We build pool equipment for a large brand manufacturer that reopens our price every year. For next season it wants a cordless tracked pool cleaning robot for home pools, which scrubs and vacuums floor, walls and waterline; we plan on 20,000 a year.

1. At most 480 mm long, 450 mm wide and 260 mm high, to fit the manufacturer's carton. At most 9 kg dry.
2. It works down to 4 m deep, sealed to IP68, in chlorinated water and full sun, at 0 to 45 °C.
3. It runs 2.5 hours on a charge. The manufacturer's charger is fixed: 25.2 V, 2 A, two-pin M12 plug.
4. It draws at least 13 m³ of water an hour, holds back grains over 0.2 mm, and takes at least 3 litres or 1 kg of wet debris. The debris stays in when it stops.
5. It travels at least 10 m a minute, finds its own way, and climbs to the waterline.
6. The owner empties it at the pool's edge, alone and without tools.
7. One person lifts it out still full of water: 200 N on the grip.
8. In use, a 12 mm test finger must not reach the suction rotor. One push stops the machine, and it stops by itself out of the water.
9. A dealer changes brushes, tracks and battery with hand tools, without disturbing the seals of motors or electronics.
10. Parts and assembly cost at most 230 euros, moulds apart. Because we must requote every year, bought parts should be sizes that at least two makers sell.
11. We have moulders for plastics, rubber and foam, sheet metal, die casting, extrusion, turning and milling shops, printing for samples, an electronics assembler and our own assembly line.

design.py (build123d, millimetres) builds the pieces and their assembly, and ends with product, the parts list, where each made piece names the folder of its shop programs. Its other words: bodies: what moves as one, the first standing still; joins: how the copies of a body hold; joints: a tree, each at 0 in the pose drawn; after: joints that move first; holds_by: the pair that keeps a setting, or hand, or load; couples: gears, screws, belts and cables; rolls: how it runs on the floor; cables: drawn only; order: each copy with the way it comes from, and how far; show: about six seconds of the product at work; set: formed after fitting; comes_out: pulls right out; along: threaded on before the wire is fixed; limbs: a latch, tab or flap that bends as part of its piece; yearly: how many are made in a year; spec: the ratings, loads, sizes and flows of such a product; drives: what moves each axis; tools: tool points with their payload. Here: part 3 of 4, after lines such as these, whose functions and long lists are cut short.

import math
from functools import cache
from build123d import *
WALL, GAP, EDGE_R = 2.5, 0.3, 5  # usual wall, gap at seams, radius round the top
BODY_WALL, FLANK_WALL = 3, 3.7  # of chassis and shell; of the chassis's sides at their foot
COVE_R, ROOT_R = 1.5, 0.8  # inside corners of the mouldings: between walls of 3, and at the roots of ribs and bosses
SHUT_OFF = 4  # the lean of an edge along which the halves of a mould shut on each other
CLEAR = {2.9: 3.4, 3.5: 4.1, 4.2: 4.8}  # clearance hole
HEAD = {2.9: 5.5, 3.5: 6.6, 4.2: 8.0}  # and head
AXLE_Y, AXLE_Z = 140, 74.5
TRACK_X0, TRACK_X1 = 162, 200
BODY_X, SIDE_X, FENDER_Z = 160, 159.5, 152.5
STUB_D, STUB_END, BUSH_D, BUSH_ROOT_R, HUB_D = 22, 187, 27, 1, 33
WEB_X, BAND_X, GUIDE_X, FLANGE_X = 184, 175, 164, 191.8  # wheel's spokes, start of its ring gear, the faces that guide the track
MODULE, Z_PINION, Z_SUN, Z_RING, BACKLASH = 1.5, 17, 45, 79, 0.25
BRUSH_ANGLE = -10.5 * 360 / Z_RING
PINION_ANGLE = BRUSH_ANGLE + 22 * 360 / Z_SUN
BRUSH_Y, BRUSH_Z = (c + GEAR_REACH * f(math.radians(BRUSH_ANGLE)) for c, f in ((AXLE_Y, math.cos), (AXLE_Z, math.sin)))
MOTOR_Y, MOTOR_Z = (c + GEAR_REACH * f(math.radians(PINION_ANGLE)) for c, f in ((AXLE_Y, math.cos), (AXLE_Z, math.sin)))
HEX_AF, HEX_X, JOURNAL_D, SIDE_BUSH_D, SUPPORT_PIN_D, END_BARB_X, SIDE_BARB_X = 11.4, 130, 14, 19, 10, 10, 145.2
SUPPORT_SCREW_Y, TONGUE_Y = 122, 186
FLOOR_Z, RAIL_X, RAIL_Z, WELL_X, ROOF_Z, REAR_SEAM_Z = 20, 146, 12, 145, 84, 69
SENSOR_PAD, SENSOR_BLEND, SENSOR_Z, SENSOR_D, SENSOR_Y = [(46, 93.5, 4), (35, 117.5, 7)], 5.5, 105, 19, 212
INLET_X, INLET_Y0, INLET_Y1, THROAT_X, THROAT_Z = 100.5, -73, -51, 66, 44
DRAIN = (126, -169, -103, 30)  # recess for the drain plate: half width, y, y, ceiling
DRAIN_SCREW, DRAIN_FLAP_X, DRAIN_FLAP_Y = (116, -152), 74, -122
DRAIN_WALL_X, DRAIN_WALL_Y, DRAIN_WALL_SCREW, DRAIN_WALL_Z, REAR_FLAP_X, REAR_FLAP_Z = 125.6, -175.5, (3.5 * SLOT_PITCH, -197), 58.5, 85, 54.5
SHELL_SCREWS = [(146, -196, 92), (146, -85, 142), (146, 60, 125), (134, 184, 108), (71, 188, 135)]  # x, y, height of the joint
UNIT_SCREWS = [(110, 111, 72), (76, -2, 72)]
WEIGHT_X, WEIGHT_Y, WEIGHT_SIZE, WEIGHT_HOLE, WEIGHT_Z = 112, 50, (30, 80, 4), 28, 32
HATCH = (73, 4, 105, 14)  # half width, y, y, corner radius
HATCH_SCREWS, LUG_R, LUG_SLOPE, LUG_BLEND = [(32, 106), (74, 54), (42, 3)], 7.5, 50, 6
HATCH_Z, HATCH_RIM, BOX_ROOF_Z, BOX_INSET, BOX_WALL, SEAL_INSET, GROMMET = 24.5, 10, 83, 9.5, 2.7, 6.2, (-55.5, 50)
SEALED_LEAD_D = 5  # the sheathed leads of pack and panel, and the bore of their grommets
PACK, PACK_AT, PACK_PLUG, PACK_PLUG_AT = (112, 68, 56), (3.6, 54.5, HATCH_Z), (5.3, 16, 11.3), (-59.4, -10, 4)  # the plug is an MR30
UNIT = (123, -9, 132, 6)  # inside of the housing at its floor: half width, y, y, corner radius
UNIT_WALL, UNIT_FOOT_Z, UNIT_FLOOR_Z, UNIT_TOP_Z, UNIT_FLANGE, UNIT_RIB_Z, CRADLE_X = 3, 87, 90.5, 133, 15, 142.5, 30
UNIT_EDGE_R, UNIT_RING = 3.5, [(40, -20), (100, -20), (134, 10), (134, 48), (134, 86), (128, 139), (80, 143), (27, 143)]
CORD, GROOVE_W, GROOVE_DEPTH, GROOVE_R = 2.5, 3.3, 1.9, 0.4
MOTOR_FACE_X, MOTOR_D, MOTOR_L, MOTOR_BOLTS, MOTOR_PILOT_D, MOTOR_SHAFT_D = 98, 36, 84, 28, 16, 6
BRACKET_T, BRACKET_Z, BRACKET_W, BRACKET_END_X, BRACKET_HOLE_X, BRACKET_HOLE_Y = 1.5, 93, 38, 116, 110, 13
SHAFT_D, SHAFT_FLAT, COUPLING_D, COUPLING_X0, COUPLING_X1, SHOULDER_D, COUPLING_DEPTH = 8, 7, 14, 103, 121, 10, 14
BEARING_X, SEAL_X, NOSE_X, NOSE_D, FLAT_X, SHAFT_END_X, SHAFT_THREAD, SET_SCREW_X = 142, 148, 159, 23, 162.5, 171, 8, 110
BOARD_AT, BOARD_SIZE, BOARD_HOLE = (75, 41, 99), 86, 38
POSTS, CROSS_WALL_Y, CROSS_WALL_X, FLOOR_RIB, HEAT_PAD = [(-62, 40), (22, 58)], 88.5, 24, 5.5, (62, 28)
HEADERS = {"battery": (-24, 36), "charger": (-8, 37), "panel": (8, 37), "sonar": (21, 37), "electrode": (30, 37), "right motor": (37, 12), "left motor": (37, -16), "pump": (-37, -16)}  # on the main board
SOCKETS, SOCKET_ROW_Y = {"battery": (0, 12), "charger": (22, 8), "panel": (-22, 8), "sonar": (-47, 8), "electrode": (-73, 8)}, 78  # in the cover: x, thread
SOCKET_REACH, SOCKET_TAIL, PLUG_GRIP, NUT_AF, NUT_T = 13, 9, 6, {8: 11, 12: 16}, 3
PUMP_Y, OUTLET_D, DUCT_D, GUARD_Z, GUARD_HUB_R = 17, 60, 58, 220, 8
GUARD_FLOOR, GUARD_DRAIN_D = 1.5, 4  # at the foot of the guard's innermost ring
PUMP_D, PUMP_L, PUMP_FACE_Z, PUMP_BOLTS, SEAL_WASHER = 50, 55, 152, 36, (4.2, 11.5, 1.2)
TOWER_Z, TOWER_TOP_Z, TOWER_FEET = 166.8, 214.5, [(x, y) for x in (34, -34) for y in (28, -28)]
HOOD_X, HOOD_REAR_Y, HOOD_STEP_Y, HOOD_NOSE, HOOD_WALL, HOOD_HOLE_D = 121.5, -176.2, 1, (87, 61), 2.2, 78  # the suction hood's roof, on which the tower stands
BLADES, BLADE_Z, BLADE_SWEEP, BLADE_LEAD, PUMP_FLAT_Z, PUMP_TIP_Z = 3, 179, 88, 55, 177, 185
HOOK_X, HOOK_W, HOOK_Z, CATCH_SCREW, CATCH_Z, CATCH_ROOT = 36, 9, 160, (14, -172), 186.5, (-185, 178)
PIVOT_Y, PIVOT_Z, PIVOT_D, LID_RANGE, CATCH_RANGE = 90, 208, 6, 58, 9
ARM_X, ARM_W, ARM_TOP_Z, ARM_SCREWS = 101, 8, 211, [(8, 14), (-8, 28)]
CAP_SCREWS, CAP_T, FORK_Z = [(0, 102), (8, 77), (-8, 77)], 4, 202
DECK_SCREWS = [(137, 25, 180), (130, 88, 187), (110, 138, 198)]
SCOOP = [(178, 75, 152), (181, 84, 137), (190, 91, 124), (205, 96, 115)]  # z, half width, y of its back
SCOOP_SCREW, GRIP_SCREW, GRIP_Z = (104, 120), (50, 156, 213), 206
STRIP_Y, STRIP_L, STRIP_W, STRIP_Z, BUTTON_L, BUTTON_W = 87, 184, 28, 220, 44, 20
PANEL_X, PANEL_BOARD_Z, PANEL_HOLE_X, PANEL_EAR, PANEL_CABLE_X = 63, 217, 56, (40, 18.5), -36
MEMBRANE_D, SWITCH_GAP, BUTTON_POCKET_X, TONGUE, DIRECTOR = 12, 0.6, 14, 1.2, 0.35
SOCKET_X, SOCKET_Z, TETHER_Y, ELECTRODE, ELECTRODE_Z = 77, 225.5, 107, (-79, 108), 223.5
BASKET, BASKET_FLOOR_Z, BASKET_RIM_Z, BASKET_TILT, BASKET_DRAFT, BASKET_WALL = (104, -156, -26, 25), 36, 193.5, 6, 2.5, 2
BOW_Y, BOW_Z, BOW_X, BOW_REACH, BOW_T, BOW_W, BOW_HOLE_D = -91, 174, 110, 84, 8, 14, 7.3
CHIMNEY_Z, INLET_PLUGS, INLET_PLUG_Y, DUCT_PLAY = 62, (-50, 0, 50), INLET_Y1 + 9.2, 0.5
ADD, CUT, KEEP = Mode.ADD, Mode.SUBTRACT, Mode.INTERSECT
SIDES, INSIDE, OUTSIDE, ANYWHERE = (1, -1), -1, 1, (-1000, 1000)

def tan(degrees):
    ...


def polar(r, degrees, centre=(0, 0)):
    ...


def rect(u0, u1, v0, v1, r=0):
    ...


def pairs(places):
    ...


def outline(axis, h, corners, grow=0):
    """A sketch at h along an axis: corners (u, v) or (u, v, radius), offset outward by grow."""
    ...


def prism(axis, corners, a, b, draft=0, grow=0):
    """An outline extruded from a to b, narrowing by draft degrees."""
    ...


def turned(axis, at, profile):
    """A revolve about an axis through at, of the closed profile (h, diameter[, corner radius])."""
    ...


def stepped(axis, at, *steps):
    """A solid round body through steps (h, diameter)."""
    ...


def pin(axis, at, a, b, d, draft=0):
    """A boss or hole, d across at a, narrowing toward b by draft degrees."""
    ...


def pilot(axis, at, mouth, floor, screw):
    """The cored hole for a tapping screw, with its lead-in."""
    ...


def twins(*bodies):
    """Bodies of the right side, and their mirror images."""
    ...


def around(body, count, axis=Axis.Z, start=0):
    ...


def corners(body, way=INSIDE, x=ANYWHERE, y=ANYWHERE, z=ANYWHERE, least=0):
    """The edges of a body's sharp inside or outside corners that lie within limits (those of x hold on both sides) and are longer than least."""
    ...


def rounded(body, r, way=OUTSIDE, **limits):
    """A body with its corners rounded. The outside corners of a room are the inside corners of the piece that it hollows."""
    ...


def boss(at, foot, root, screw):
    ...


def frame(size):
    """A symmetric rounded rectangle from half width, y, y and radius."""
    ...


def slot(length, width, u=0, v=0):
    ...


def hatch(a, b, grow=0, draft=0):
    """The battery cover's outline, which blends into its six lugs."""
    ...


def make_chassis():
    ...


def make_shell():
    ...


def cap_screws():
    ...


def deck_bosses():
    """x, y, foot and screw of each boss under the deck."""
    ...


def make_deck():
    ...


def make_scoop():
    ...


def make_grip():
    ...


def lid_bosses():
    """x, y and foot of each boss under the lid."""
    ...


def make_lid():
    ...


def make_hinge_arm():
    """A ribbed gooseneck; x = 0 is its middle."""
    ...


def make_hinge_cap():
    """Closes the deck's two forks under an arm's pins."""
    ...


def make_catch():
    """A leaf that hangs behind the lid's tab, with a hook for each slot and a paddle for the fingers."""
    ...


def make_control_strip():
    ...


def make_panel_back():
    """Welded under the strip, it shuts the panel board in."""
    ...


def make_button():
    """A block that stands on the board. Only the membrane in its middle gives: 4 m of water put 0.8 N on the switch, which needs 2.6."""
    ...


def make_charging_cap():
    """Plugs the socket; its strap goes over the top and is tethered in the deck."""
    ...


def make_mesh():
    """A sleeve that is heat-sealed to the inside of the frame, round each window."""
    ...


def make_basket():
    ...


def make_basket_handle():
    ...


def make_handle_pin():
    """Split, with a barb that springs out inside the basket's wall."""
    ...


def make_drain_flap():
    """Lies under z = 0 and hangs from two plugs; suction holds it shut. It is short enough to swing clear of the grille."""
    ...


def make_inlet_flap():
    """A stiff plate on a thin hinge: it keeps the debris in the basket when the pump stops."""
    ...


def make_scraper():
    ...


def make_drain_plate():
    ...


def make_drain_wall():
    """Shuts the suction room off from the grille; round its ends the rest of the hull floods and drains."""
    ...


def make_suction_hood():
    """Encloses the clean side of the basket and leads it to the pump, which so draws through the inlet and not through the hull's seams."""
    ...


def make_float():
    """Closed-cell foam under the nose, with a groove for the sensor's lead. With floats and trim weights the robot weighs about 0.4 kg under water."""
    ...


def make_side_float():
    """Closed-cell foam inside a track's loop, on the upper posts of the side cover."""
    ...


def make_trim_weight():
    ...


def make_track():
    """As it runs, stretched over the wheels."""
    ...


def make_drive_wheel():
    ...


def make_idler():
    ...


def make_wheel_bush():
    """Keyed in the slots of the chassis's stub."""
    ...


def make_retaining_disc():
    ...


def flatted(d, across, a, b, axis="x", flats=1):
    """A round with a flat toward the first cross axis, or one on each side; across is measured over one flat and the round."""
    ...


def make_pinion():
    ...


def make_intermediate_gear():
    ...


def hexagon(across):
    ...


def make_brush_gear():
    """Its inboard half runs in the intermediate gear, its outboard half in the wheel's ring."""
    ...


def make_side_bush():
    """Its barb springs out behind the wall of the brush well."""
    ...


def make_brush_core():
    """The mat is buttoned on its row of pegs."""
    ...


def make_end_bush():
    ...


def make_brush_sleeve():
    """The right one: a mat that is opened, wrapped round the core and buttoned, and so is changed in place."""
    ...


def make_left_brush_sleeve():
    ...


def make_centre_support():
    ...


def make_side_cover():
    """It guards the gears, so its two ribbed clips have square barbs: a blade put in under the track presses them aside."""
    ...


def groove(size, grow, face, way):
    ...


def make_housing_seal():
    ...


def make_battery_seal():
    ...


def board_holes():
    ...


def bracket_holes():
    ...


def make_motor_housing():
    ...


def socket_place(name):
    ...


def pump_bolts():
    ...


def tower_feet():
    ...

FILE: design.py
def make_housing_cover():
    top, roof, at = UNIT_TOP_Z + UNIT_WALL, PUMP_FACE_Z + 3.5, (0, PUMP_Y)
    rib = lambda x0, x1, y0, y1: prism("z", rect(x0 - 1, x1 + 1, y0 - 1, y1 + 1), top - 1, UNIT_RIB_Z, 1)
    (nose_x, nose_y), side = (v - 1 for v in HOOD_NOSE), HOOD_X - 0.8
    ribs = [rib(-112, 112, nose_y, nose_y), *twins(*(rib(x, x, -11, 134) for x in (34, 60, nose_x, 112)), *(rib(0 if y > 90 else 34, 112, y, y) for y in (30, 93, 126)),
                                                   rib(34, side, HOOD_STEP_Y - 1, HOOD_STEP_Y - 1), rib(side, side, -22, HOOD_STEP_Y - 1))]  # the suction hood shuts on some of them
    ribs += twins(prism("z", slot(2, 16, CRADLE_X, MOTOR_Y), UNIT_TOP_Z + 1, MOTOR_Z + MOTOR_D / 2 + GAP, 1))  # over the motors' tails
    with BuildPart() as cover:
        add(prism("z", frame(UNIT), UNIT_TOP_Z, top, 1, UNIT_FLANGE + 0.5))
        add([*ribs, prism("z", frame(UNIT), UNIT_TOP_Z, UNIT_TOP_Z - 2, 3, 0.4).cut(prism("z", frame(UNIT), UNIT_TOP_Z + 1, UNIT_TOP_Z - 3, 0, -1.6), prism("z", rect(-20, 20, -20, 0), 120, 140), prism("z", rect(-130, 130, CROSS_WALL_Y - 2, 150), 120, 140)),  # spigot
             turned("z", at, [(top - 1, 0), (top - 1, PUMP_D + 9), (roof, PUMP_D + 8.4, 3.5), (roof, 24), (roof + 11, 23.6), (roof + 11, 0)]),
             *(boss(p, TOWER_Z - HOOD_WALL, top - 1, 3.5) for p in tower_feet())])
        fillet(corners(cover.part, z=(top, UNIT_RIB_Z)), ROOT_R)
        add([stepped("z", at, (UNIT_TOP_Z - 1, PUMP_D + 3), (PUMP_FACE_Z, PUMP_D + 2.4, 1.1), (PUMP_FACE_Z, 14.1), (roof, 14.1), (roof, 17.9), (roof + 10.3, 17.9), (roof + 11.2, 19.4)),
             *(pin("z", (x, PUMP_Y + y), PUMP_FACE_Z - 1, roof + 1, 4.3) for x, y in pump_bolts()), *(pin("z", (x, SOCKET_ROW_Y), UNIT_TOP_Z - 1, top + 1, d + 0.3) for x, d in SOCKETS.values()),
             *(pin("z", p, UNIT_TOP_Z - 1, top + 1, CLEAR[3.5]) for p in pairs(UNIT_RING)), *(pilot("z", p, TOWER_Z - HOOD_WALL, top + 2, 3.5) for p in tower_feet())], mode=CUT)
    return cover.part


def motor_bolts():
    return [polar(MOTOR_BOLTS / 2, 45 + 90 * k) for k in range(4)]


def make_motor_bracket():
    """Its origin lies on the motor's axis, at x = 0 of the robot."""
    x, z, t = MOTOR_FACE_X, BRACKET_Z - MOTOR_Z, BRACKET_T
    with BuildPart() as bracket:
        extrude(outline("y", -BRACKET_W / 2, [(x, 17), (x, z, 2 * t), (BRACKET_END_X, z), (BRACKET_END_X, z + t), (x + t, z + t, t), (x + t, 17)]), BRACKET_W, dir=(0, 1, 0))
        add([pin("x", (0, 0), x - 1, x + 2, MOTOR_PILOT_D + 0.1), *(pin("x", p, x - 1, x + 2, 3.4) for p in motor_bolts()), *(pin("z", (BRACKET_HOLE_X, s * BRACKET_HOLE_Y), z - 1, z + 2, 4) for s in SIDES)], mode=CUT)
    return bracket.part


def make_drive_shaft():
    """Carries the pinion out through its bearing and two seals, where it is plunge-ground; the set screw and one of the two flats lie toward +y."""
    bottom, tapped_to = COUPLING_X0 + COUPLING_DEPTH, SHAFT_END_X - SHAFT_THREAD
    with BuildPart() as shaft:
        add(stepped("x", (0, 0), (COUPLING_X0, COUPLING_D - 1), (COUPLING_X0 + 0.5, COUPLING_D), (COUPLING_X1 - 0.5, COUPLING_D), (COUPLING_X1, COUPLING_D - 1), (COUPLING_X1, SHOULDER_D), (BEARING_X, SHOULDER_D), (BEARING_X, SHAFT_D),
                    (SHAFT_END_X - 0.5, SHAFT_D), (SHAFT_END_X, SHAFT_D - 1)))
        add([stepped("x", (0, 0), (COUPLING_X0, MOTOR_SHAFT_D), (bottom, MOTOR_SHAFT_D), (bottom, MOTOR_SHAFT_D - 0.2), (bottom + 0.5, MOTOR_SHAFT_D - 0.2)),
             stepped("x", (0, 0), (SHAFT_END_X, 3), (tapped_to, 3), (tapped_to, 2.5), (tapped_to - 2, 2.5)),
             pin("y", (SET_SCREW_X, 0), 0, COUPLING_D, 4), *(prism("x", rect(s * (SHAFT_FLAT - SHAFT_D / 2), s * 9, -9, 9), FLAT_X, SHAFT_END_X) for s in SIDES)], mode=CUT)
    return shaft.part


def make_battery_box():
    seat, at = HATCH_Z + BODY_WALL, lambda grow, a, b: prism("z", frame(HATCH), a, b, 0.7, grow)
    with BuildPart() as box:
        add([hatch(seat, HATCH_Z, -2.8), hatch(seat, seat + 2, 0), rounded(at(BOX_WALL - BOX_INSET, seat, BOX_ROOF_Z + 3), 3.5, z=(BOX_ROOF_Z, 100))])
        fillet(corners(box.part, z=(seat + 2, seat + 2)), COVE_R)
        add([boss(p, seat + 10.5, seat, 3.5) for p in pairs(HATCH_SCREWS)])
        x, y = PACK_AT[0] - PACK[0] / 2 - 0.4, PACK_AT[1]
        ribs = [*(prism("z", rect(-66, x, y + v - 0.8, y + v + 0.8), BOX_ROOF_Z + 1, GROMMET[1] + 9, 0.5, 0.2) for v in (-22, 22)),
                *(prism("z", rect(x + PACK[0] + 0.9, 66, y + v - 0.8, y + v + 0.8), BOX_ROOF_Z + 1, HATCH_Z + HATCH_RIM + 1, 0.5, 0.35) for v in (-22, 22)),
                *(prism("z", rect(u - 0.8, u + 0.8, y + s * (PACK[1] / 2 + 0.4), y + s * 43), BOX_ROOF_Z + 1, HATCH_Z + HATCH_RIM + 1, 0.5, 0.35) for u in (-28, 28) for s in SIDES)]  # they hold the pack, and leave room for its plug
        add(rounded(at(-BOX_INSET, HATCH_Z - 1, BOX_ROOF_Z), COVE_R, z=(BOX_ROOF_Z, BOX_ROOF_Z)).cut(*ribs), mode=CUT)
        fillet(corners(box.part, x=(0, 64), y=(13, 96), z=(HATCH_Z + HATCH_RIM + 1, BOX_ROOF_Z)), 0.6)
        add([groove(HATCH, -SEAL_INSET, HATCH_Z, 1), *(pilot("z", p, HATCH_Z, seat + 9, 3.5) for p in pairs(HATCH_SCREWS)), pin("y", GROMMET, 90, 105, 8)], mode=CUT)
    return box.part


def make_battery_cover():
    """Its rim stands up into the box, and keeps the seal squeezed between the screws."""
    low = HATCH_Z - 6.5
    with BuildPart() as cover:
        add(hatch(HATCH_Z, low, 0, 1))
        field = prism("z", frame(HATCH), low - 1, HATCH_Z - 3, 1, -2.2).cut(prism("z", rect(-62, 62, 16, 93, 4), HATCH_Z, low + 2.2, 20, 1))
        add([field, *(stepped("z", p, (low - 1, 10.4), (HATCH_Z - 3, 10.2), (HATCH_Z - 3, CLEAR[3.5]), (HATCH_Z + 1, CLEAR[3.5])) for p in pairs(HATCH_SCREWS)),
             prism("z", [(-52, 26), (52, 26), (52, 79), (47, 84), (-52, 84)], low, low + 2.7)], mode=CUT)  # field for the rating label
        add(prism("z", frame(HATCH), HATCH_Z, HATCH_Z + HATCH_RIM, 1.5, -BOX_INSET - 0.3).cut(prism("z", frame(HATCH), HATCH_Z, HATCH_Z + HATCH_RIM, -0.5, -BOX_INSET - 2.7)))
    return cover.part


# ---------------------------------------------------------------- pump: the axis is z
def blade_plan(start, sweep, r=DUCT_D / 2 - 1):
    return Solid.revolve(outline("y", 0, rect(9, r, 150, 220)), sweep, Axis.Z).rotate(Axis.Z, start)


def helicoid(low, high, start=-8):
    """A ramp of the blades' lead, from low to high thick where a blade begins."""
    cuts = [start + k * (BLADE_SWEEP - 2 * start) / 8 for k in range(9)]
    return Solid.make_loft([outline("y", 0, rect(7, 34, low + a * BLADE_LEAD / 360, high + a * BLADE_LEAD / 360)).outer_wire().rotate(Axis.Z, a) for a in cuts])


def under_blades():
    """The room under each blade; it widens downward from the blade's tip and ends."""
    low, high = PUMP_FLAT_Z - 2, BLADE_Z + 2.2 + BLADE_SWEEP * BLADE_LEAD / 360
    end = lambda s, top: prism("x", [(0, low), (s * (top - low) * tan(SHUT_OFF), low), (0, top)], 9.5, 40)
    plan = blade_plan(0, BLADE_SWEEP, 33).fuse(end(-1, BLADE_Z + 2.2), end(1, high).rotate(Axis.Z, BLADE_SWEEP)) & pin("z", (0, 0), high, low + 1, DUCT_D - 1, -2 * SHUT_OFF)
    return around(helicoid(BLADE_Z - 20, BLADE_Z + 1.1) & plan, BLADES)


def make_impeller():
    """Three blades of constant lead; it turns clockwise as seen from above."""
    seat, top = PUMP_TIP_Z + 3, PUMP_FLAT_Z + 19
    blade = helicoid(BLADE_Z, BLADE_Z + 2.2) & blade_plan(0, BLADE_SWEEP)
    with BuildPart() as impeller:
        add(stepped("z", (0, 0), (PUMP_FLAT_Z, 20.3), (top, 19.7)))
        add([r.cut(stepped("z", (0, 0), (PUMP_FLAT_Z - 1, 19), (top, 19.6))) for r in under_blades()], mode=CUT)  # there the hub's draft is turned round
        add(around(blade, BLADES))
        add([flatted(SHAFT_D + 0.1, SHAFT_FLAT + 0.1, PUMP_FLAT_Z - 1, PUMP_TIP_Z, "z"), pin("z", (0, 0), PUMP_FLAT_Z - 0.1, PUMP_FLAT_Z + 0.5, SHAFT_D + 1.3, 45), pin("z", (0, 0), PUMP_TIP_Z - 1, seat + 1, 3.4),
             turned("z", (0, 0), [(seat, 0), (top + 1, 0), (top + 1, 16), (PUMP_FLAT_Z + 4, 15.5), (PUMP_FLAT_Z + 4, 12.4), (seat, 12.1)])], mode=CUT)
    return impeller.part


def make_pump_tower():
    d, z, top = DUCT_D, TOWER_Z, TOWER_TOP_Z
    with BuildPart() as tube:
        add(turned("z", (0, 0), [(z, d + 10), (z, HOOD_HOLE_D + 4), (z + WALL, HOOD_HOLE_D + 4), (z + WALL, d + 6.4, 3), (top - 14, d + 4.2), (top - 7, d + 3.8), (top - 7, d + 4.8), (top - 6.5, d + 4.8), (top - 4, d + 3.6), (top, d + 3.2), (top, d - 0.6), (z, d + 0.4, 4.5)]))
        add([prism("z", rect(34, 49, -5, 5, 4), z, z + WALL, 1).rotate(Axis.Z, math.degrees(math.atan2(y, x))) for x, y in TOWER_FEET])
        add([pin("z", p, z - 1, z + 4, CLEAR[3.5]) for p in TOWER_FEET], mode=CUT)
    return tube.part


def make_pump_guard():
    d, seat, floor = DUCT_D, TOWER_TOP_Z, TOWER_TOP_Z + GUARD_FLOOR
    rib = lambda r: turned("z", (0, 0), [(seat, 2 * r - 1.6), (seat, 2 * r + 1.6), (GUARD_Z, 2 * r + 1.3), (GUARD_Z, 2 * r - 1.3)])
    with BuildPart() as guard:
        add(turned("z", (0, 0), [(seat - 13, d + 5.4), (seat - 13, d + 8.4), (GUARD_Z - 3, d + 7.8), (GUARD_Z, d + 3), (GUARD_Z, d + 0.3), (seat, d), (seat, d + 3.6), (seat - 3.5, d + 3.9), (seat - 6.3, d + 5.1), (seat - 7.1, d + 5.1), (seat - 7.1, d + 4), (seat - 9, d + 4.1)]))
        add([rib(GUARD_HUB_R), rib(19), *around(prism("z", rect(GUARD_HUB_R, d / 2 + 1, -0.8, 0.8), seat, GUARD_Z, 1.5), 12)])
        add(turned("z", (0, 0), rect(seat, floor, GUARD_DRAIN_D, 2 * GUARD_HUB_R)))  # keeps fingers off the impeller
        fillet(corners(guard.part, z=(floor, floor)), ROOT_R)
    return guard.part


# ---------------------------------------------------------------- boards and bought parts
def make_main_board():
    with BuildPart() as board:
        with BuildSketch():
            RectangleRounded(BOARD_SIZE, BOARD_SIZE, 3)
            with GridLocations(2 * BOARD_HOLE, 2 * BOARD_HOLE, 2, 2):
                Circle(1.6, mode=CUT)
        extrude(amount=1.6)
    return board.part


def make_panel_board():
    with BuildPart() as board:
        with BuildSketch():
            RectangleRounded(2 * PANEL_X - 5, STRIP_W - 4.6, 2)
            with GridLocations(2 * PANEL_HOLE_X, 1, 2, 1):
                Circle(1.6, mode=CUT)
        extrude(amount=1.6)
    return board.part


def round_part(profile, axis="z"):
    with BuildPart() as part:
        add(turned(axis, (0, 0), profile))
    return part.part


def tapping_screw(d, length):
    head = HEAD[d]
    return round_part([(-length, 0), (-length, 0.2 * d), (0.8 * d - length, d), (0, d), (0, head), (0.48 * d, head), (0.83 * d, 0.65 * head), (0.83 * d, 0.35 * head), (0.35 * d, 0)])


def pan_screw(d, length):
    head, high = {3: (5.6, 2.4), 4: (8, 3.1)}[d]
    return round_part([(-length, 0), (-length, 0.77 * d), (0.12 * d - length, d), (0, d), (0, head), (0.45 * high, head), (high, 0.58 * head), (high, 0.36 * head), (0.42 * high, 0)])


def tube(bore, outside, length):
    return round_part([(0, bore), (0, outside), (length, outside), (length, bore)])


def make_lip_seal():
    return round_part([(0, SHAFT_D + 1), (0, 18.2), (5, 18.2), (5, 15.6), (1.4, 15.6), (1.4, 11.4), (4.4, 11.4), (4.4, SHAFT_D + 1), (3.4, SHAFT_D - 0.2)])


def make_electrode():
    """Glued in from below. Its domed head stands proud of the deck, so that no drop stays between the poles."""
    return round_part([(-8, 0), (-8, 6), (-1.5, 6), (-1.5, 8), (0, 8), (0, 6), (4.4, 6, 1.2), (5.2, 2), (5.2, 0)])


def make_grommet():
    """For a hole of 8 in a wall 2 to 3 thick."""
    return round_part([(-1.5, SEALED_LEAD_D), (-1.5, 11), (0, 11), (0, 8.6), (2.7, 8.6), (2.7, 9.6), (4, 7), (4, SEALED_LEAD_D)])


def make_gearmotor():
    x = MOTOR_FACE_X
    with BuildPart() as motor:
        add(stepped("x", (0, 0), (x - MOTOR_L, MOTOR_D - 3), (x - MOTOR_L + 1.5, MOTOR_D), (x - 36, MOTOR_D), (x - 36, MOTOR_D - 1), (x - 34, MOTOR_D - 1), (x - 34, MOTOR_D), (x, MOTOR_D), (x, MOTOR_PILOT_D), (x + 2, MOTOR_PILOT_D)))
        add([pin("x", (0, 0), x + 3, x - 8, MOTOR_SHAFT_D + 0.1), *(pin("x", p, x, x - 7, 3) for p in motor_bolts())], mode=CUT)
    return motor.part


def make_gearmotor_shaft():
    with BuildPart() as shaft:
        add([pin("x", (0, 0), MOTOR_FACE_X - 7.9, COUPLING_X0 + 2, MOTOR_SHAFT_D - 0.02), flatted(MOTOR_SHAFT_D - 0.02, MOTOR_SHAFT_D - 0.51, COUPLING_X0 + 2, COUPLING_X0 + 13)])
    return shaft.part


def make_pump_motor():
    z = PUMP_FACE_Z
    with BuildPart() as motor:
        add(stepped("z", (0, 0), (z - PUMP_L, PUMP_D - 4), (z - PUMP_L + 2, PUMP_D), (z - 8, PUMP_D), (z - 8, PUMP_D - 1), (z - 7, PUMP_D), (z, PUMP_D), (z, 14), (z + 2.5, 14)))
        add([pin("z", (0, 0), z + 3, z - 45, SHAFT_D + 0.1), *(pin("z", p, z, z - 7, 4) for p in pump_bolts())], mode=CUT)
    return motor.part


def make_pump_shaft():
    with BuildPart() as shaft:
        add([pin("z", (0, 0), PUMP_FACE_Z - 44.9, PUMP_FLAT_Z, SHAFT_D), flatted(SHAFT_D, SHAFT_FLAT, PUMP_FLAT_Z, PUMP_TIP_Z, "z")])
        add(pin("z", (0, 0), PUMP_TIP_Z, PUMP_TIP_Z - 8, 3), mode=CUT)
    return shaft.part


def make_battery_pack():
    """Eighteen 18650 cells in three layers of six, in shrink sleeve, with a socket on one side."""
    x, y, z = PACK
    with BuildPart() as pack:
        with BuildSketch(Plane.XZ.offset(-y / 2)):
            with Locations((0, z / 2)):
                RectangleRounded(x - 6, z - 6, 6)
                with GridLocations(18.6, 18.6, 6, 3):
                    Circle(9.4)
        extrude(amount=y)
        (u, v, w), (a, b, c) = PACK_PLUG_AT, PACK_PLUG
        add(prism("z", rect(u - a / 2 - 1, 3 - x / 2, v - b / 2 - 8, v - b / 2 + 6), w - 1, w + c + 1))
        add(Pos(u, v, w) * block(a - 0.04, b, c, 1), mode=CUT)
    return pack.part


def block(x, y, z, r):
    with BuildPart() as part:
        extrude(outline("z", 0, rect(-x / 2, x / 2, -y / 2, y / 2, r)), z, dir=(0, 0, 1))
    return part.part


def make_transducer():
    return round_part([(SENSOR_Y, 0), (SENSOR_Y, SENSOR_D - 0.6), (SENSOR_Y - 0.4, SENSOR_D), (207.9, SENSOR_D), (207.9, SENSOR_D + 2), (205.9, SENSOR_D + 2), (205.9, SENSOR_D), (198, SENSOR_D), (197, SENSOR_D - 2), (197, 0)], "y")


def make_charging_socket():
    with BuildPart() as socket:
        add(turned("z", (0, 0), [(-16, 0), (-16, 7), (-12, 12), (0, 12), (0, 17), (2.5, 16), (2.5, 9), (-6, 9), (-6, 0)]))
        add([pin("z", (s * 1.7, 0), -6, -2.5, 1.5) for s in SIDES])
    return socket.part


def socket_nut(d):
    with BuildPart() as nut:
        extrude(outline("z", 0, hexagon(NUT_AF[d])), NUT_T, dir=(0, 0, -1))
        Hole(d / 2)
    return nut.part


def lead_socket(d):
    """A panel socket of the M8 or M12 standard, put in from behind; the O-ring in its flange bears on z = 0."""
    return round_part([(-SOCKET_TAIL, 0), (-SOCKET_TAIL, d - 1), (-3, d), (-3, d + 5), (0, d + 5), (0, d), (SOCKET_REACH, d), (SOCKET_REACH, d - 2.5), (5, d - 2.5), (5, 0)])


def plug_length(d):
    return 16 + 2 * d


def lead_plug(d):
    """Moulded onto its lead; its mouth is at z = 0."""
    end = plug_length(d)
    return round_part([(PLUG_GRIP, 0), (PLUG_GRIP, d), (0, d), (0, d + 2.4), (10, d + 2.4), (10, d + 1.6), (end - 10, d + 1.6), (end, 6), (end, 0)])


# ---------------------------------------------------------------- places
def on_side(s, y, z, angle=0):
    """Puts a piece drawn for the right side on the axis through y, z of side s."""
    return Pos(0, y, z) * Rot(X=angle) * Rot(Y=90 - 90 * s)


def axles():
    return [on_side(s, y, AXLE_Z) for y in (AXLE_Y, -AXLE_Y) for s in SIDES]


def along_x(x, y=0, z=0):
    return Pos(x, y, z) * Rot(Y=90)


def from_below(x, y, z):
    return Pos(x, y, z) * Rot(X=180)


SHAFT_ANGLE = PINION_ANGLE - 2 * 360 / Z_PINION  # the set screws face upward
shafts = [on_side(s, MOTOR_Y, MOTOR_Z, SHAFT_ANGLE) for s in SIDES]
motors = [Pos(0, MOTOR_Y, MOTOR_Z) * Rot(Z=90 - 90 * s) for s in SIDES]
ROLLER_ANGLE = BRUSH_ANGLE + 120
brush_axis = Pos(0, BRUSH_Y, BRUSH_Z) * Rot(X=ROLLER_ANGLE)
brushes, rollers = ([on_side(s, BRUSH_Y, BRUSH_Z, angle) for s in SIDES] for angle in (BRUSH_ANGLE, ROLLER_ANGLE))
pump_axis = Pos(0, PUMP_Y, 0)
power_socket, *lead_sockets = (Pos(*socket_place(name), UNIT_TOP_Z) for name in SOCKETS)
COVER_Z, DOME_Z, GROMMET_Y = UNIT_TOP_Z + UNIT_WALL, PUMP_FACE_Z + 3.5, HATCH[2] - BOX_INSET + BOX_WALL - 0.25

if __name__ == "__main__":
    small, usual, large, m3 = tapping_screw(2.9, 9.5), tapping_screw(3.5, 13), tapping_screw(4.2, 13), pan_screw(3, 8)
    track, wheel_, idler, bush, disc, cover = make_track(), make_drive_wheel(), make_idler(), make_wheel_bush(), make_retaining_disc(), make_side_cover()
    pinion, sun, brush_gear, side_bush, core, end_bush, sleeve = make_pinion(), make_intermediate_gear(), make_brush_gear(), make_side_bush(), make_brush_core(), make_end_bush(), make_brush_sleeve()
    motor, output, bracket, shaft, lip_seal, grommet, flap = make_gearmotor(), make_gearmotor_shaft(), make_motor_bracket(), make_drive_shaft(), make_lip_seal(), make_grommet(), make_drain_flap()
    arm, cap, peg, weight, short_m3, screw_seal = make_hinge_arm(), make_hinge_cap(), make_handle_pin(), make_trim_weight(), pan_screw(3, 6), tube(*SEAL_WASHER)
    outer_ring, inner_ring, long_small, m4, side_float = tube(10.7, 16, 5), tube(8, 10.6, 5), tapping_screw(2.9, 13), pan_screw(4, 10), make_side_float()
    m12_nut, m8_nut, m8_socket, m8_plug = socket_nut(12), socket_nut(8), lead_socket(8), lead_plug(8)
    set_screw = round_part([(-4, 0), (-4, 3.1), (-3.5, 4), (0, 4), (0, 2), (-1.2, 2), (-1.2, 0)])
    assembly = Compound(children=[
        Location() * make_chassis(),  # Chassis-1
        Location() * make_shell(),  # Shell-1
        Location() * make_deck(),  # Deck-1
        Location() * make_scoop(),  # Handle scoop-1
        Location() * make_grip(),  # Handle grip-1
        *[from_below(x, y, z - 3) * large for x, y, z in pairs(SHELL_SCREWS)],  # Shell screw
        *[from_below(x, y, z - 3) * usual for x, y, z in pairs(DECK_SCREWS)],  # Deck screw
        *[from_below(x, y, SCOOP[-1][0] - 2.5) * small for x, y in pairs([SCOOP_SCREW])],  # Scoop screw
        *[from_below(x, y, z - 2) * small for x, y, z in pairs([GRIP_SCREW])],  # Grip screw
        Location() * make_lid(),  # Lid-1
        *[Pos(s * ARM_X, 0, 0) * arm for s in SIDES],  # Hinge arm
        *[Pos(s * ARM_X, 0, 0) * cap for s in SIDES],  # Hinge cap
        *[from_below(x, y, FORK_Z - CAP_T) * long_small for x, y in cap_screws()],  # Hinge cap screw
        *[from_below(x, y, z - 3) * small for x, y, z in lid_bosses()[:4]],  # Arm screw
        Location() * make_catch(),  # Catch-1
        *[from_below(x, y, z - 2) * small for x, y, z in lid_bosses()[4:]],  # Catch screw
        Location() * make_control_strip(),  # Control strip-1
        Location() * make_panel_back(),  # Panel back-1
        Location() * make_button(),  # Button-1
        Pos(0, STRIP_Y, PANEL_BOARD_Z) * make_panel_board(),  # Panel board-1
        *[from_below(s * PANEL_HOLE_X, STRIP_Y, PANEL_BOARD_Z) * small for s in SIDES],  # Panel board screw
        *[from_below(x, y, z - 2.5) * small for x, y, z, _ in deck_bosses()[-4:]],  # Panel screw

        Pos(PANEL_CABLE_X, STRIP_Y, 207) * grommet,  # Grommet-1
        Pos(SOCKET_X, STRIP_Y, SOCKET_Z) * make_charging_socket(),  # Charging socket-1
        Pos(SOCKET_X, STRIP_Y, SOCKET_Z - 2.4) * m12_nut,  # Socket nut-1
        Location() * make_charging_cap(),  # Charging cap-1
        Pos(*ELECTRODE, ELECTRODE_Z) * make_electrode(),  # Water electrode-1
        Location() * make_basket(),  # Basket-1
        Location() * make_mesh(),  # Filter mesh-1
        Location() * make_inlet_flap(),  # Inlet flap-1
        Location() * make_basket_handle(),  # Basket handle-1
        *[on_side(s, BOW_Y, BOW_Z) * Pos(BOW_X, 0, 0) * peg for s in SIDES],  # Handle pin
        *[on_side(s, 0, AXLE_Z) * Pos(TRACK_X0, 0, -AXLE_Z) * track for s in SIDES],  # Track
        *[place * wheel_ for place in axles()[:2]],  # Drive wheel
        *[place * idler for place in axles()[2:]],  # Idler
        *[place * bush for place in axles()],  # Wheel bush
        *[place * disc for place in axles()],  # Retaining disc
        *[place * along_x(STUB_END + 2.5) * large for place in axles()],  # Axle screw
        *[on_side(s, 0, AXLE_Z) * cover for s in SIDES],  # Side cover
        *[on_side(s, AXLE_Y, AXLE_Z, BRUSH_ANGLE) * sun for s in SIDES],  # Intermediate gear
        *[place * brush_gear for place in brushes],  # Brush gear
        *[place * side_bush for place in brushes],  # Side bush
        *[place * core for place in rollers],  # Brush core
        *[place * end_bush for place in rollers],  # End bush
        *[place * along_x(HEX_X + 3) * usual for place in brushes],  # Brush screw
        brush_axis * sleeve,  # Right brush sleeve-1
        brush_axis * make_left_brush_sleeve(),  # Left brush sleeve-1
        Location() * make_centre_support(),  # Centre support-1
        from_below(0, SUPPORT_SCREW_Y, FLOOR_Z - 3.5) * usual,  # Support screw-1
        Location() * make_scraper(),  # Scraper-1
        Location() * make_drain_plate(),  # Drain plate-1
        *[from_below(x, y, FLOOR_Z + 3.5) * small for x, y in pairs([DRAIN_SCREW])],  # Drain plate screw
        Location() * make_drain_wall(),  # Drain wall-1
        *[from_below(x, y, DRAIN_WALL_Z - WALL) * usual for x, y in pairs([DRAIN_WALL_SCREW])],  # Drain wall screw
        *[Pos(s * DRAIN_FLAP_X, DRAIN_FLAP_Y, DRAIN[3]) * flap for s in SIDES],  # Drain flap
        *[Pos(s * REAR_FLAP_X, DRAIN_WALL_Y - 0.36, REAR_FLAP_Z) * Rot(X=-89.4) * Rot(Z=180) * flap for s in SIDES],  # Drain flap
        Location() * make_suction_hood(),  # Suction hood-1
        Location() * make_float(),  # Float-1
        *[Rot(Z=90 - 90 * s) * side_float for s in SIDES],  # Side float
        *[Pos(s * WEIGHT_X, WEIGHT_Y, WEIGHT_Z) * weight for s in SIDES],  # Trim weight
        *[Pos(s * WEIGHT_X, WEIGHT_Y + t * WEIGHT_HOLE, WEIGHT_Z + WEIGHT_SIZE[2]) * long_small for s in SIDES for t in SIDES],  # Weight screw
        Pos(0, 0, SENSOR_Z) * make_transducer(),  # Ultrasonic sensor-1
        Location() * make_battery_box(),  # Battery box-1
        Location() * make_battery_cover(),  # Battery cover-1
        Pos(0, 0, HATCH_Z + GROOVE_DEPTH / 2) * make_battery_seal(),  # Battery seal-1
        Pos(*PACK_AT) * make_battery_pack(),  # Battery pack-1
        Pos(*PACK_AT) * Pos(*PACK_PLUG_AT) * block(*PACK_PLUG, 1),  # Battery plug-1
        Pos(*PACK_AT[:2], BOX_ROOF_Z - 4) * block(60, 30, 4, 3),  # Battery pad-1
        Pos(GROMMET[0], GROMMET_Y, GROMMET[1]) * Rot(X=90) * grommet,  # Grommet-2
        *[from_below(x, y, HATCH_Z - 3) * usual for x, y in pairs(HATCH_SCREWS)],  # Battery cover screw
        Location() * make_motor_housing(),  # Motor housing-1
        Location() * make_housing_cover(),  # Housing cover-1
        Pos(0, 0, UNIT_TOP_Z - GROOVE_DEPTH / 2) * make_housing_seal(),  # Housing seal-1
        *[Pos(x, y, COVER_Z) * usual for x, y in pairs(UNIT_RING)],  # Housing screw
        *[from_below(x, y, z - 3) * large for x, y, z in pairs(UNIT_SCREWS)],  # Unit screw
        *[place * motor for place in motors],  # Gearmotor
        *[place * output for place in shafts],  # Gearmotor shaft
        *[place * bracket for place in motors],  # Motor bracket
        *[place * along_x(MOTOR_FACE_X + BRACKET_T, y, z) * short_m3 for place in motors for y, z in motor_bolts()],  # Gearmotor screw
        *[Pos(x, y, BRACKET_Z + BRACKET_T) * usual for x, y in bracket_holes()],  # Bracket screw
        *[place * shaft for place in shafts],  # Drive shaft
        *[place * Pos(SET_SCREW_X, MOTOR_SHAFT_D / 2 + 3.5, 0) * Rot(X=-90) * set_screw for place in shafts],  # Set screw
        *[place * along_x(BEARING_X) * outer_ring for place in shafts],  # Bearing outer ring
        *[place * along_x(BEARING_X) * inner_ring for place in shafts],  # Bearing inner ring
        *[place * along_x(SEAL_X + 5 * k) * lip_seal for k in range(2) for place in shafts],  # Shaft seal
        *[place * pinion for place in shafts],  # Pinion
        *[place * along_x(SHAFT_END_X + 2.5) * m3 for place in shafts],  # Pinion screw
        Pos(*BOARD_AT) * make_main_board(),  # Main board-1
        *[Pos(x, y, BOARD_AT[2] + 1.6) * small for x, y in board_holes()],  # Main board screw
        Pos(*HEAT_PAD, UNIT_FLOOR_Z) * block(36, 38, 9, 1),  # Heat pad-1
        Pos(-75, 14, UNIT_FLOOR_Z + FLOOR_RIB) * block(60, 40, 9, 5),  # Desiccant-1
        power_socket * lead_socket(12),  # Power socket-1
        power_socket * Pos(0, 0, UNIT_WALL + NUT_T) * m12_nut,  # Socket nut-2
        power_socket * Pos(0, 0, SOCKET_REACH - PLUG_GRIP) * lead_plug(12),  # Power plug-1
        *[place * m8_socket for place in lead_sockets],  # Lead socket
        *[place * Pos(0, 0, UNIT_WALL + NUT_T) * m8_nut for place in lead_sockets],  # Lead socket nut
        *[place * Pos(0, 0, SOCKET_REACH - PLUG_GRIP) * m8_plug for place in lead_sockets],  # Lead plug
        pump_axis * make_pump_motor(),  # Pump motor-1
        pump_axis * make_pump_shaft(),  # Pump shaft-1
        *[pump_axis * Pos(x, y, DOME_Z + SEAL_WASHER[2]) * m4 for x, y in pump_bolts()],  # Pump motor screw
        *[pump_axis * Pos(x, y, DOME_Z) * screw_seal for x, y in pump_bolts()],  # Screw seal
        *[Pos(0, PUMP_Y, DOME_Z + 5 * k) * lip_seal for k in range(2)],  # Shaft seal
        pump_axis * make_impeller(),  # Impeller-1
        Pos(0, PUMP_Y, PUMP_TIP_Z + 3) * m3,  # Impeller screw-1
        pump_axis * make_pump_tower(),  # Pump tower-1
        *[Pos(x, y, TOWER_Z + WALL) * usual for x, y in tower_feet()],  # Tower screw
        pump_axis * make_pump_guard(),  # Pump guard-1
    ])


# ---------------------------------------------------------------- product
BLUE, BLACK, GREY, WHITE = "#3d4854 plastic", "#1b1c1e plastic", "#c4c7cb plastic", "#e6e6e3 plastic"
POM, SHAFT_SEAL = "acetal (POM)", "radial shaft seal 8x18x5 FKM, stainless spring, greased"
GEARMOTOR, PUMP_MOTOR = "brushless planetary gear motor 36 mm 24 V 15 W 27:1 with Hall encoder", "brushless motor 50 mm 18 V 50 W 2800 rpm with Hall encoder"
UP, DOWN = [0, 0, 1], [0, 0, -1]
MADE = {
    "Chassis": ("ASA", BLUE), "Shell": ("ASA", BLUE), "Deck": ("ASA", BLUE), "Lid": ("ASA", BLUE), "Handle scoop": ("ASA", BLUE), "Handle grip": ("ASA", BLUE), "Side cover": ("ASA", BLUE),
    "Drain plate": ("ASA", BLUE), "Drain wall": ("ASA", BLACK), "Suction hood": ("ABS", BLACK), "Hinge arm": (POM, BLUE), "Hinge cap": (POM, BLACK), "Catch": (POM, BLUE),
    "Control strip": ("PC", "#2a2c30 plastic"),  # smoked and translucent, so that the lamps shine through
    "Panel back": ("PC", BLACK), "Button": ("silicone", "#9bd02a plastic"), "Charging cap": ("rubber EPDM", "black rubber"),
    "Basket": ("PP", BLACK), "Basket handle": ("PP-GF30", WHITE), "Handle pin": (POM, BLACK), "Inlet flap": ("silicone", GREY), "Drain flap": ("silicone", "#303235 plastic"), "Scraper": ("TPE", BLACK),
    "Right brush sleeve": ("TPE", GREY), "Left brush sleeve": ("TPE", GREY),
    "Drive wheel": ("ABS", BLACK), "Idler": ("ABS", BLACK), "Wheel bush": (POM, WHITE), "Retaining disc": (POM, BLACK),
    "Pinion": (POM, WHITE), "Intermediate gear": (POM, WHITE), "Brush gear": (POM, WHITE), "Side bush": ("HDPE", WHITE), "Brush core": ("ABS", WHITE), "End bush": ("HDPE", WHITE), "Centre support": (POM, BLACK),
    "Float": ("foam", BLACK), "Side float": ("foam", BLACK), "Trim weight": ("stainless steel 316", "stainless steel"), "Battery box": ("PC-ABS V0", BLACK), "Battery cover": ("PC-ABS V0", BLACK),
    "Motor housing": ("PC-ABS", BLACK), "Housing cover": ("PC-ABS", BLACK), "Motor bracket": ("galvanised steel DX51D", "zinc steel"),
    "Impeller": ("PP-GF30", BLACK), "Pump tower": ("PP", BLACK), "Pump guard": ("PP", BLACK), "Main board": ("FR4", "green plastic"), "Panel board": ("FR4", "green plastic")}
SCREWS = {
    "TAPPING 4.2x13": ["Shell screw", "Axle screw", "Unit screw"],
    "TAPPING 3.5x13": ["Deck screw", "Brush screw", "Support screw", "Drain wall screw", "Battery cover screw", "Housing screw", "Bracket screw", "Tower screw"],
    "TAPPING 2.9x9.5": ["Scoop screw", "Grip screw", "Arm screw", "Catch screw", "Panel board screw", "Panel screw", "Drain plate screw", "Main board screw"],
    "TAPPING 2.9x13": ["Weight screw", "Hinge cap screw"],
    "ISO7045 M3x6": ["Gearmotor screw"], "ISO7045 M3x8": ["Pinion screw", "Impeller screw"], "ISO7045 M4x10": ["Pump motor screw"], "ISO4026 M4x4": ["Set screw"]}


def copies(name, *numbers):
    return [f"{name}-{n}" for n in (numbers if len(numbers) != 1 else range(1, numbers[0] + 1))]


def tapped(start, end, d=3, pitch=0.5, male=False):
    return {"male": male, "d": d, "pitch": pitch, "from": list(start), "to": list(end)}


def put(names, way=None, travel=40, **more):
    return {"put": [names] if isinstance(names, str) else names, **({"from": way, "travel": travel} if way else {}), **more}


def group(name, *steps):
    return {"group": name, "steps": list(steps)}


def hinge(name, on, at, axis=(1, 0, 0), **more):
    return {"name": name, "type": "hinge", "on": on, "moves": name, "at": list(at), "axis": list(axis), **more}


HANDS = [("right", 1, 1), ("left", 2, -1)]  # name, number of its copies, side


def motor_steps(n, s):
    """The bearing is pressed onto its shaft on the bench, by its inner ring; both go into the housing's nose from outside, and the seals follow over a fitting sleeve."""
    out = [s, 0, 0]
    return [group(f"drive shaft {n}", put(f"Drive shaft-{n}"), put([f"Bearing outer ring-{n}", f"Bearing inner ring-{n}"], out)), put(f"@drive shaft {n}", out, 70),
            put(f"Shaft seal-{n}", out), put(f"Shaft seal-{n + 2}", out)]


def gearmotor_steps(n, s):
    return [group(f"gearmotor {n}", put([f"Gearmotor-{n}", f"Gearmotor shaft-{n}"]), put(f"Motor bracket-{n}", [s, 0, 0]), put(copies("Gearmotor screw", *range(4 * n - 3, 4 * n + 1)), [s, 0, 0])),
            put(f"@gearmotor {n}", path=[[-15 * s, 0, 0], [0, 0, 50]]), put(f"Set screw-{n}", [0, *polar(1, SHAFT_ANGLE)])]


def brush_steps(hand, n, s):
    return [group(f"{hand} brush", put(f"Brush core-{n}"), put(f"End bush-{n}", [-s, 0, 0]), put(f"{hand.title()} brush sleeve-1", in_place="wound"))]


def track_steps(hand, n, s):
    out = [s, 0, 0]
    return [put(f"Side bush-{n}", out), put(f"Brush gear-{n}", out, 60), put(f"Brush screw-{n}", out, 70), put(f"Pinion-{n}", out), put(f"Pinion screw-{n}", out), put(copies("Wheel bush", n, n + 2), out),
            group(f"{hand} track", put(f"Drive wheel-{n}"), put(f"Intermediate gear-{n}", [-s, 0, 0]), put(f"Idler-{n}", out, 50), put(f"Track-{n}", in_place="wound")), put(f"@{hand} track", out, 50),
            put(copies("Retaining disc", n, n + 2), out), put(copies("Axle screw", n, n + 2), out), put(f"Side float-{n}", out, 50), put(f"Side cover-{n}", out, 60)]


def lead(*points, d=4):
    """A cable through points; a point may be followed by its direction."""
    ways = [p[3:] or [b - a for a, b in zip(points[max(k - 1, 0)][:3], points[min(k + 1, len(points) - 1)][:3])] for k, p in enumerate(points)]
    return {"d": d, "finish": "black rubber", "through": [["frame", list(p[:3]), list(way)] for p, way in zip(points, ways)]}


def header(name):
    return (BOARD_AT[0] + HEADERS[name][0], BOARD_AT[1] + HEADERS[name][1], BOARD_AT[2] + 1.6, *DOWN)


def to_plug(name, *points, d=4):
    """A lead outside the motor unit, which arches over into its plug."""
    (x, y), z, r = socket_place(name), UNIT_TOP_Z + SOCKET_REACH - PLUG_GRIP + plug_length(SOCKETS[name][1]), 3 * d + 1
    return lead(*points, (x, y + 2 * r, z, *UP), (x, y + r, z + r, 0, -1, 0), (x, y, z, *DOWN), d=d)


def pigtail(name, k):
    """From a socket to the main board, in a loop over it, so that the cover can be lifted 100 while it is plugged."""
    (x, y), end, z = socket_place(name), header(name), 116 + 3 * k
    return lead((x, y, UNIT_TOP_Z - SOCKET_TAIL, *DOWN), (x + 16, y + 1 - 3 * k, 111, 1, -0.2, 0), (end[0] - 7, 48, z, 0, -1, 0), (end[0] - 8, 22, z, 0, -1, 0), (end[0] + 3, 10, z, 1, 0, 0),
                (end[0] + 14, 22, z, 0, 1, 0), (end[0] + 3, end[1] - 16, z, -0.3, 1, 0), end, d=3)


product = {
    "name": "Cordless tracked pool cleaning robot",
    "yearly": 20000,
    "pieces": {
        **{name: {"folder": name.lower().replace(" ", "_"), "material": material, "finish": finish} for name, (material, finish) in MADE.items()},
        "Track": {"folder": "track", "material": "TPU", "finish": GREY, "set": True},  # stretched as it is fitted
        **{name: {"bought": size, "material": "stainless steel 316", "finish": "stainless steel"} for size, names in SCREWS.items() for name in names},
        "Drive shaft": {"folder": "drive_shaft", "material": "stainless steel 316", "finish": "stainless steel",
                        "threads": [tapped((SHAFT_END_X, 0, 0), (SHAFT_END_X - SHAFT_THREAD, 0, 0)), tapped((SET_SCREW_X, COUPLING_D / 2, 0), (SET_SCREW_X, MOTOR_SHAFT_D / 2, 0), 4, 0.7)]},
        "Gearmotor": {"bought": GEARMOTOR, "finish": "zinc steel", "grams": 385, "threads": [tapped((MOTOR_FACE_X, *p), (MOTOR_FACE_X - 7, *p)) for p in motor_bolts()]},
        "Gearmotor shaft": {"bought": GEARMOTOR, "finish": "stainless steel", "grams": 5.5},
        "Pump motor": {"bought": PUMP_MOTOR, "finish": "zinc steel", "grams": 495, "threads": [tapped((*p, PUMP_FACE_Z), (*p, PUMP_FACE_Z - 7), 4, 0.7) for p in pump_bolts()]},
        "Pump shaft": {"bought": PUMP_MOTOR, "material": "stainless steel 316", "finish": "stainless steel", "grams": 33, "threads": [tapped((0, 0, PUMP_TIP_Z), (0, 0, PUMP_TIP_Z - 8))]},
        "Bearing outer ring": {"bought": "BEARING 688"}, "Bearing inner ring": {"bought": "BEARING 688"},
        "Shaft seal": {"bought": SHAFT_SEAL, "material": "rubber FKM", "finish": "black rubber", "grams": 2},
        "Screw seal": {"bought": "self-sealing washer M4, 11.5 x 1.2, stainless with a bonded core", "material": "stainless steel 316", "finish": "stainless steel", "grams": 0.7},
        "Housing seal": {"bought": "O-ring 248 x 2.5 EPDM 50 Shore A", "material": "rubber EPDM", "finish": "black rubber", "grams": 5},
        "Battery seal": {"bought": "O-ring 134 x 2.5 EPDM 50 Shore A", "material": "rubber EPDM", "finish": "black rubber", "grams": 3},
        "Grommet": {"bought": f"sealing grommet IP68, hole 8, cable {SEALED_LEAD_D}", "material": "rubber EPDM", "finish": "black rubber", "grams": 0.4},
        "Battery pack": {"bought": "lithium-ion battery pack 6S3P 21.9 V 7.8 Ah with protection board and thermistor, to our drawing, of 18650 cells 2.6 Ah", "finish": "blue plastic", "grams": 930},
        "Battery plug": {"bought": "three-pole keyed plug MR30 15 A", "material": "PA6", "finish": "#e0b020 plastic", "grams": 2},
        "Battery pad": {"bought": "self-adhesive foam pad 60 x 30 x 4", "material": "foam", "finish": "black rubber", "grams": 0.7},
        "Heat pad": {"bought": "self-adhesive thermal gap pad 36 x 38 x 9, 3 W/mK", "material": "silicone", "finish": "#8fb4d9 plastic", "grams": 34},
        "Desiccant": {"bought": "self-adhesive silica gel desiccant bag 20 g", "material": "fabric", "finish": "#d9a760 plastic", "grams": 21},
        "Ultrasonic sensor": {"bought": "potted ultrasonic distance sensor 19 mm IP68, 3.3 V, serial output", "material": "ABS", "finish": BLUE, "grams": 14},
        "Water electrode": {"bought": "two-pole water sensing electrode 6 mm with lead", "material": "stainless steel 316", "finish": "stainless steel", "grams": 2.5},
        "Charging socket": {"bought": "two-pin charging socket M12 IP68 30 V 5 A", "material": "PBT-GF30", "finish": BLACK, "grams": 5, "threads": [tapped((0, 0, 0), (0, 0, -12), 12, 1, True)]},
        "Socket nut": {"bought": "lock nut M12x1", "material": "PA6", "finish": BLACK, "grams": 0.5, "threads": [tapped((0, 0, 0), (0, 0, -NUT_T), 12, 1)]},
        "Lead socket nut": {"bought": "lock nut M8x1", "material": "PA6", "finish": BLACK, "grams": 0.2, "threads": [tapped((0, 0, 0), (0, 0, -NUT_T), 8, 1)]},
        **{name: piece for kind, d, size, grams in (("Power", 12, "3 poles 12 A", 6), ("Lead", 8, "2 to 5 poles 3 A", 2.5)) for name, piece in (
            (f"{kind} socket", {"bought": f"keyed panel socket M{d} IP68, {size}, with O-ring and pigtail", "material": "PBT-GF30", "finish": BLACK, "grams": grams, "threads": [tapped((0, 0, 0), (0, 0, SOCKET_REACH), d, 1, True)]}),
            (f"{kind} plug", {"bought": f"keyed cable plug M{d} IP68, {size}", "material": "PBT-GF30", "finish": BLACK, "grams": 1.5 * grams, "threads": [tapped((0, 0, 0), (0, 0, PLUG_GRIP), d, 1)]}))},
        "Filter mesh": {"bought": "woven polyester filter mesh 180 micron", "material": "fabric", "finish": "#b9bbbd plastic", "grams": 6},
    },
    "bodies": {
        "frame": ["Chassis-1"],
        **{f"{hand} wheel": [f"Drive wheel-{n}"] for hand, n, _ in HANDS},
        **{f"{hand} idler": [f"Idler-{n}"] for hand, n, _ in HANDS},
        **{f"{hand} intermediate": [f"Intermediate gear-{n}"] for hand, n, _ in HANDS},
        **{f"{hand} brush": [f"{hand.title()} brush sleeve-1", *(f"{name}-{n}" for name in ("Brush gear", "Brush core", "End bush", "Brush screw"))] for hand, n, _ in HANDS},
        **{f"{hand} pinion": [f"{name}-{n}" for name in ("Pinion", "Pinion screw", "Drive shaft", "Set screw", "Gearmotor shaft", "Bearing inner ring")] for hand, n, _ in HANDS},
        "impeller": ["Impeller-1", "Pump shaft-1", "Impeller screw-1"],
        "lid": ["Lid-1", "Catch-1", *copies("Hinge arm", 2), *copies("Arm screw", 4), *copies("Catch screw", 2)],
        "basket": ["Basket-1", "Filter mesh-1", "Inlet flap-1", *copies("Handle pin", 2)],
        "basket handle": ["Basket handle-1"],
    },
    "joins": [
        *([f"Bearing outer ring-{n}", "Motor housing-1", "press"] for n in (1, 2)),
        *([f"Bearing inner ring-{n}", f"Drive shaft-{n}", "press"] for n in (1, 2)),  # a push fit, size on size, against the shaft's shoulder
        *([f"Shaft seal-{n}", "Motor housing-1" if n < 5 else "Housing cover-1", "press"] for n in range(1, 7)),
        *([f"Side bush-{n}", "Chassis-1", "snap"] for n in (1, 2)), *([f"End bush-{n}", f"Brush core-{n}", "snap"] for n in (1, 2)),
        *([f"{hand.title()} brush sleeve-1", f"Brush core-{n}", "snap"] for hand, n, _ in HANDS), *([f"Side cover-{n}", "Chassis-1", "snap"] for n in (1, 2)),
        *([f"Drain flap-{n}", "Chassis-1" if n < 3 else "Drain wall-1", "snap"] for n in (1, 2, 3, 4)), ["Scraper-1", "Chassis-1", "snap"], ["Inlet flap-1", "Basket-1", "snap"],
        ["Filter mesh-1", "Basket-1", "weld"],  # heat-sealed: the frame melts through the weave
        *([f"Handle pin-{n}", "Basket-1", "snap"] for n in (1, 2)), ["Pump guard-1", "Pump tower-1", "snap"],
        *([name, "Chassis-1", "press"] for name in ("Float-1", *copies("Side float", 2))),
        ["Battery plug-1", "Battery pack-1", "press"],  # its three sprung contacts hold it
        ["Ultrasonic sensor-1", "Chassis-1", "glue"], ["Water electrode-1", "Deck-1", "glue"], ["Charging cap-1", "Charging socket-1", "press"],
        ["Panel back-1", "Control strip-1", "weld"],  # ultrasonically
        ["Grommet-1", "Panel back-1", "snap"], ["Grommet-2", "Battery box-1", "snap"],
        ["Battery pad-1", "Battery pack-1", "glue"], ["Desiccant-1", "Motor housing-1", "glue"], ["Heat pad-1", "Motor housing-1", "glue"],
    ],
    "joints": [
        *(hinge(f"{hand} {name}", "frame", (s * x, y, z)) for hand, _, s in HANDS for name, x, y, z in (
            ("wheel", BAND_X, AXLE_Y, AXLE_Z), ("idler", BAND_X, -AXLE_Y, AXLE_Z), ("brush", SIDE_X, BRUSH_Y, BRUSH_Z), ("intermediate", TRACK_X0, AXLE_Y, AXLE_Z), ("pinion", BEARING_X, MOTOR_Y, MOTOR_Z))),
        hinge("impeller", "frame", (0, PUMP_Y, PUMP_FACE_Z), DOWN),
        hinge("lid", "frame", (0, PIVOT_Y, PIVOT_Z), (-1, 0, 0), range=[0, LID_RANGE], after={"catch": CATCH_RANGE}, holds_by="hand"),  # it has no stay and no friction: a hand holds it up
        {"name": "basket", "type": "slide", "on": "frame", "moves": "basket", "at": [0, BOW_Y, BASKET_FLOOR_Z], "axis": UP, "range": [0, 160], "comes_out": True, "holds_by": "hand", "after": {"catch": CATCH_RANGE, "lid": LID_RANGE}},
        hinge("basket handle", "basket", (0, BOW_Y, BOW_Z), (-1, 0, 0), range=[0, 90], after={"catch": CATCH_RANGE, "lid": LID_RANGE}, holds_by="hand"),
    ],
    "limbs": [
        {"name": "catch", "of": "Catch-1", "box": [[-45, -200, 128], [45, -182, CATCH_ROOT[1]]], "at": [0, *CATCH_ROOT], "axis": [-1, 0, 0], "range": [0, CATCH_RANGE]},
        {"name": "button", "of": "Button-1", "box": [[-4, STRIP_Y - 4, 222], [4, STRIP_Y + 4, 232]], "at": [-MEMBRANE_D / 2, STRIP_Y, 229.5], "axis": [0, 1, 0], "range": [0, 7]},
        {"name": "inlet flap", "of": "Inlet flap-1", "box": [[-80, INLET_Y0 - 10, CHIMNEY_Z - 1], [80, INLET_Y1 + 3, CHIMNEY_Z + 4]], "at": [0, INLET_Y1 + 3, CHIMNEY_Z + 0.6], "axis": [-1, 0, 0], "range": [0, 60]},
    ],
    "couples": [couple for hand, n, _ in HANDS for couple in (
        {"follows": f"{hand} brush", "drive": f"{hand} wheel", "ratio": Z_RING / Z_PINION, "between": [f"Brush gear-{n}", f"Drive wheel-{n}"]},
        {"follows": f"{hand} intermediate", "drive": f"{hand} brush", "ratio": -Z_PINION / Z_SUN, "between": [f"Intermediate gear-{n}", f"Brush gear-{n}"]},
        {"follows": f"{hand} pinion", "drive": f"{hand} intermediate", "ratio": -Z_SUN / Z_PINION, "between": [f"Pinion-{n}", f"Intermediate gear-{n}"]},
        {"follows": f"{hand} idler", "drive": f"{hand} wheel", "between": [f"Idler-{n}", f"Drive wheel-{n}"], "belt": f"Track-{n}"})],
    "rolls": {"along": [0, 1, 0], "wheels": [[f"{hand} wheel", f"Drive wheel-{n}"] for hand, n, _ in HANDS], "driven_by": "right wheel"},
    "drives": [*({"joint": f"{hand} wheel", "by": [f"Gearmotor-{n}", f"Gearmotor shaft-{n}"], "rated": 2.5, "peak": 5, "speed": 155} for hand, n, _ in HANDS),
               {"joint": "impeller", "by": ["Pump motor-1", "Pump shaft-1"], "rated": 0.15, "peak": 0.24, "speed": 16800}],
    "tools": [{"on": "Basket-1", "at": [0, BOW_Y - 20, BASKET_FLOOR_Z + 2], "payload_kg": 1}],
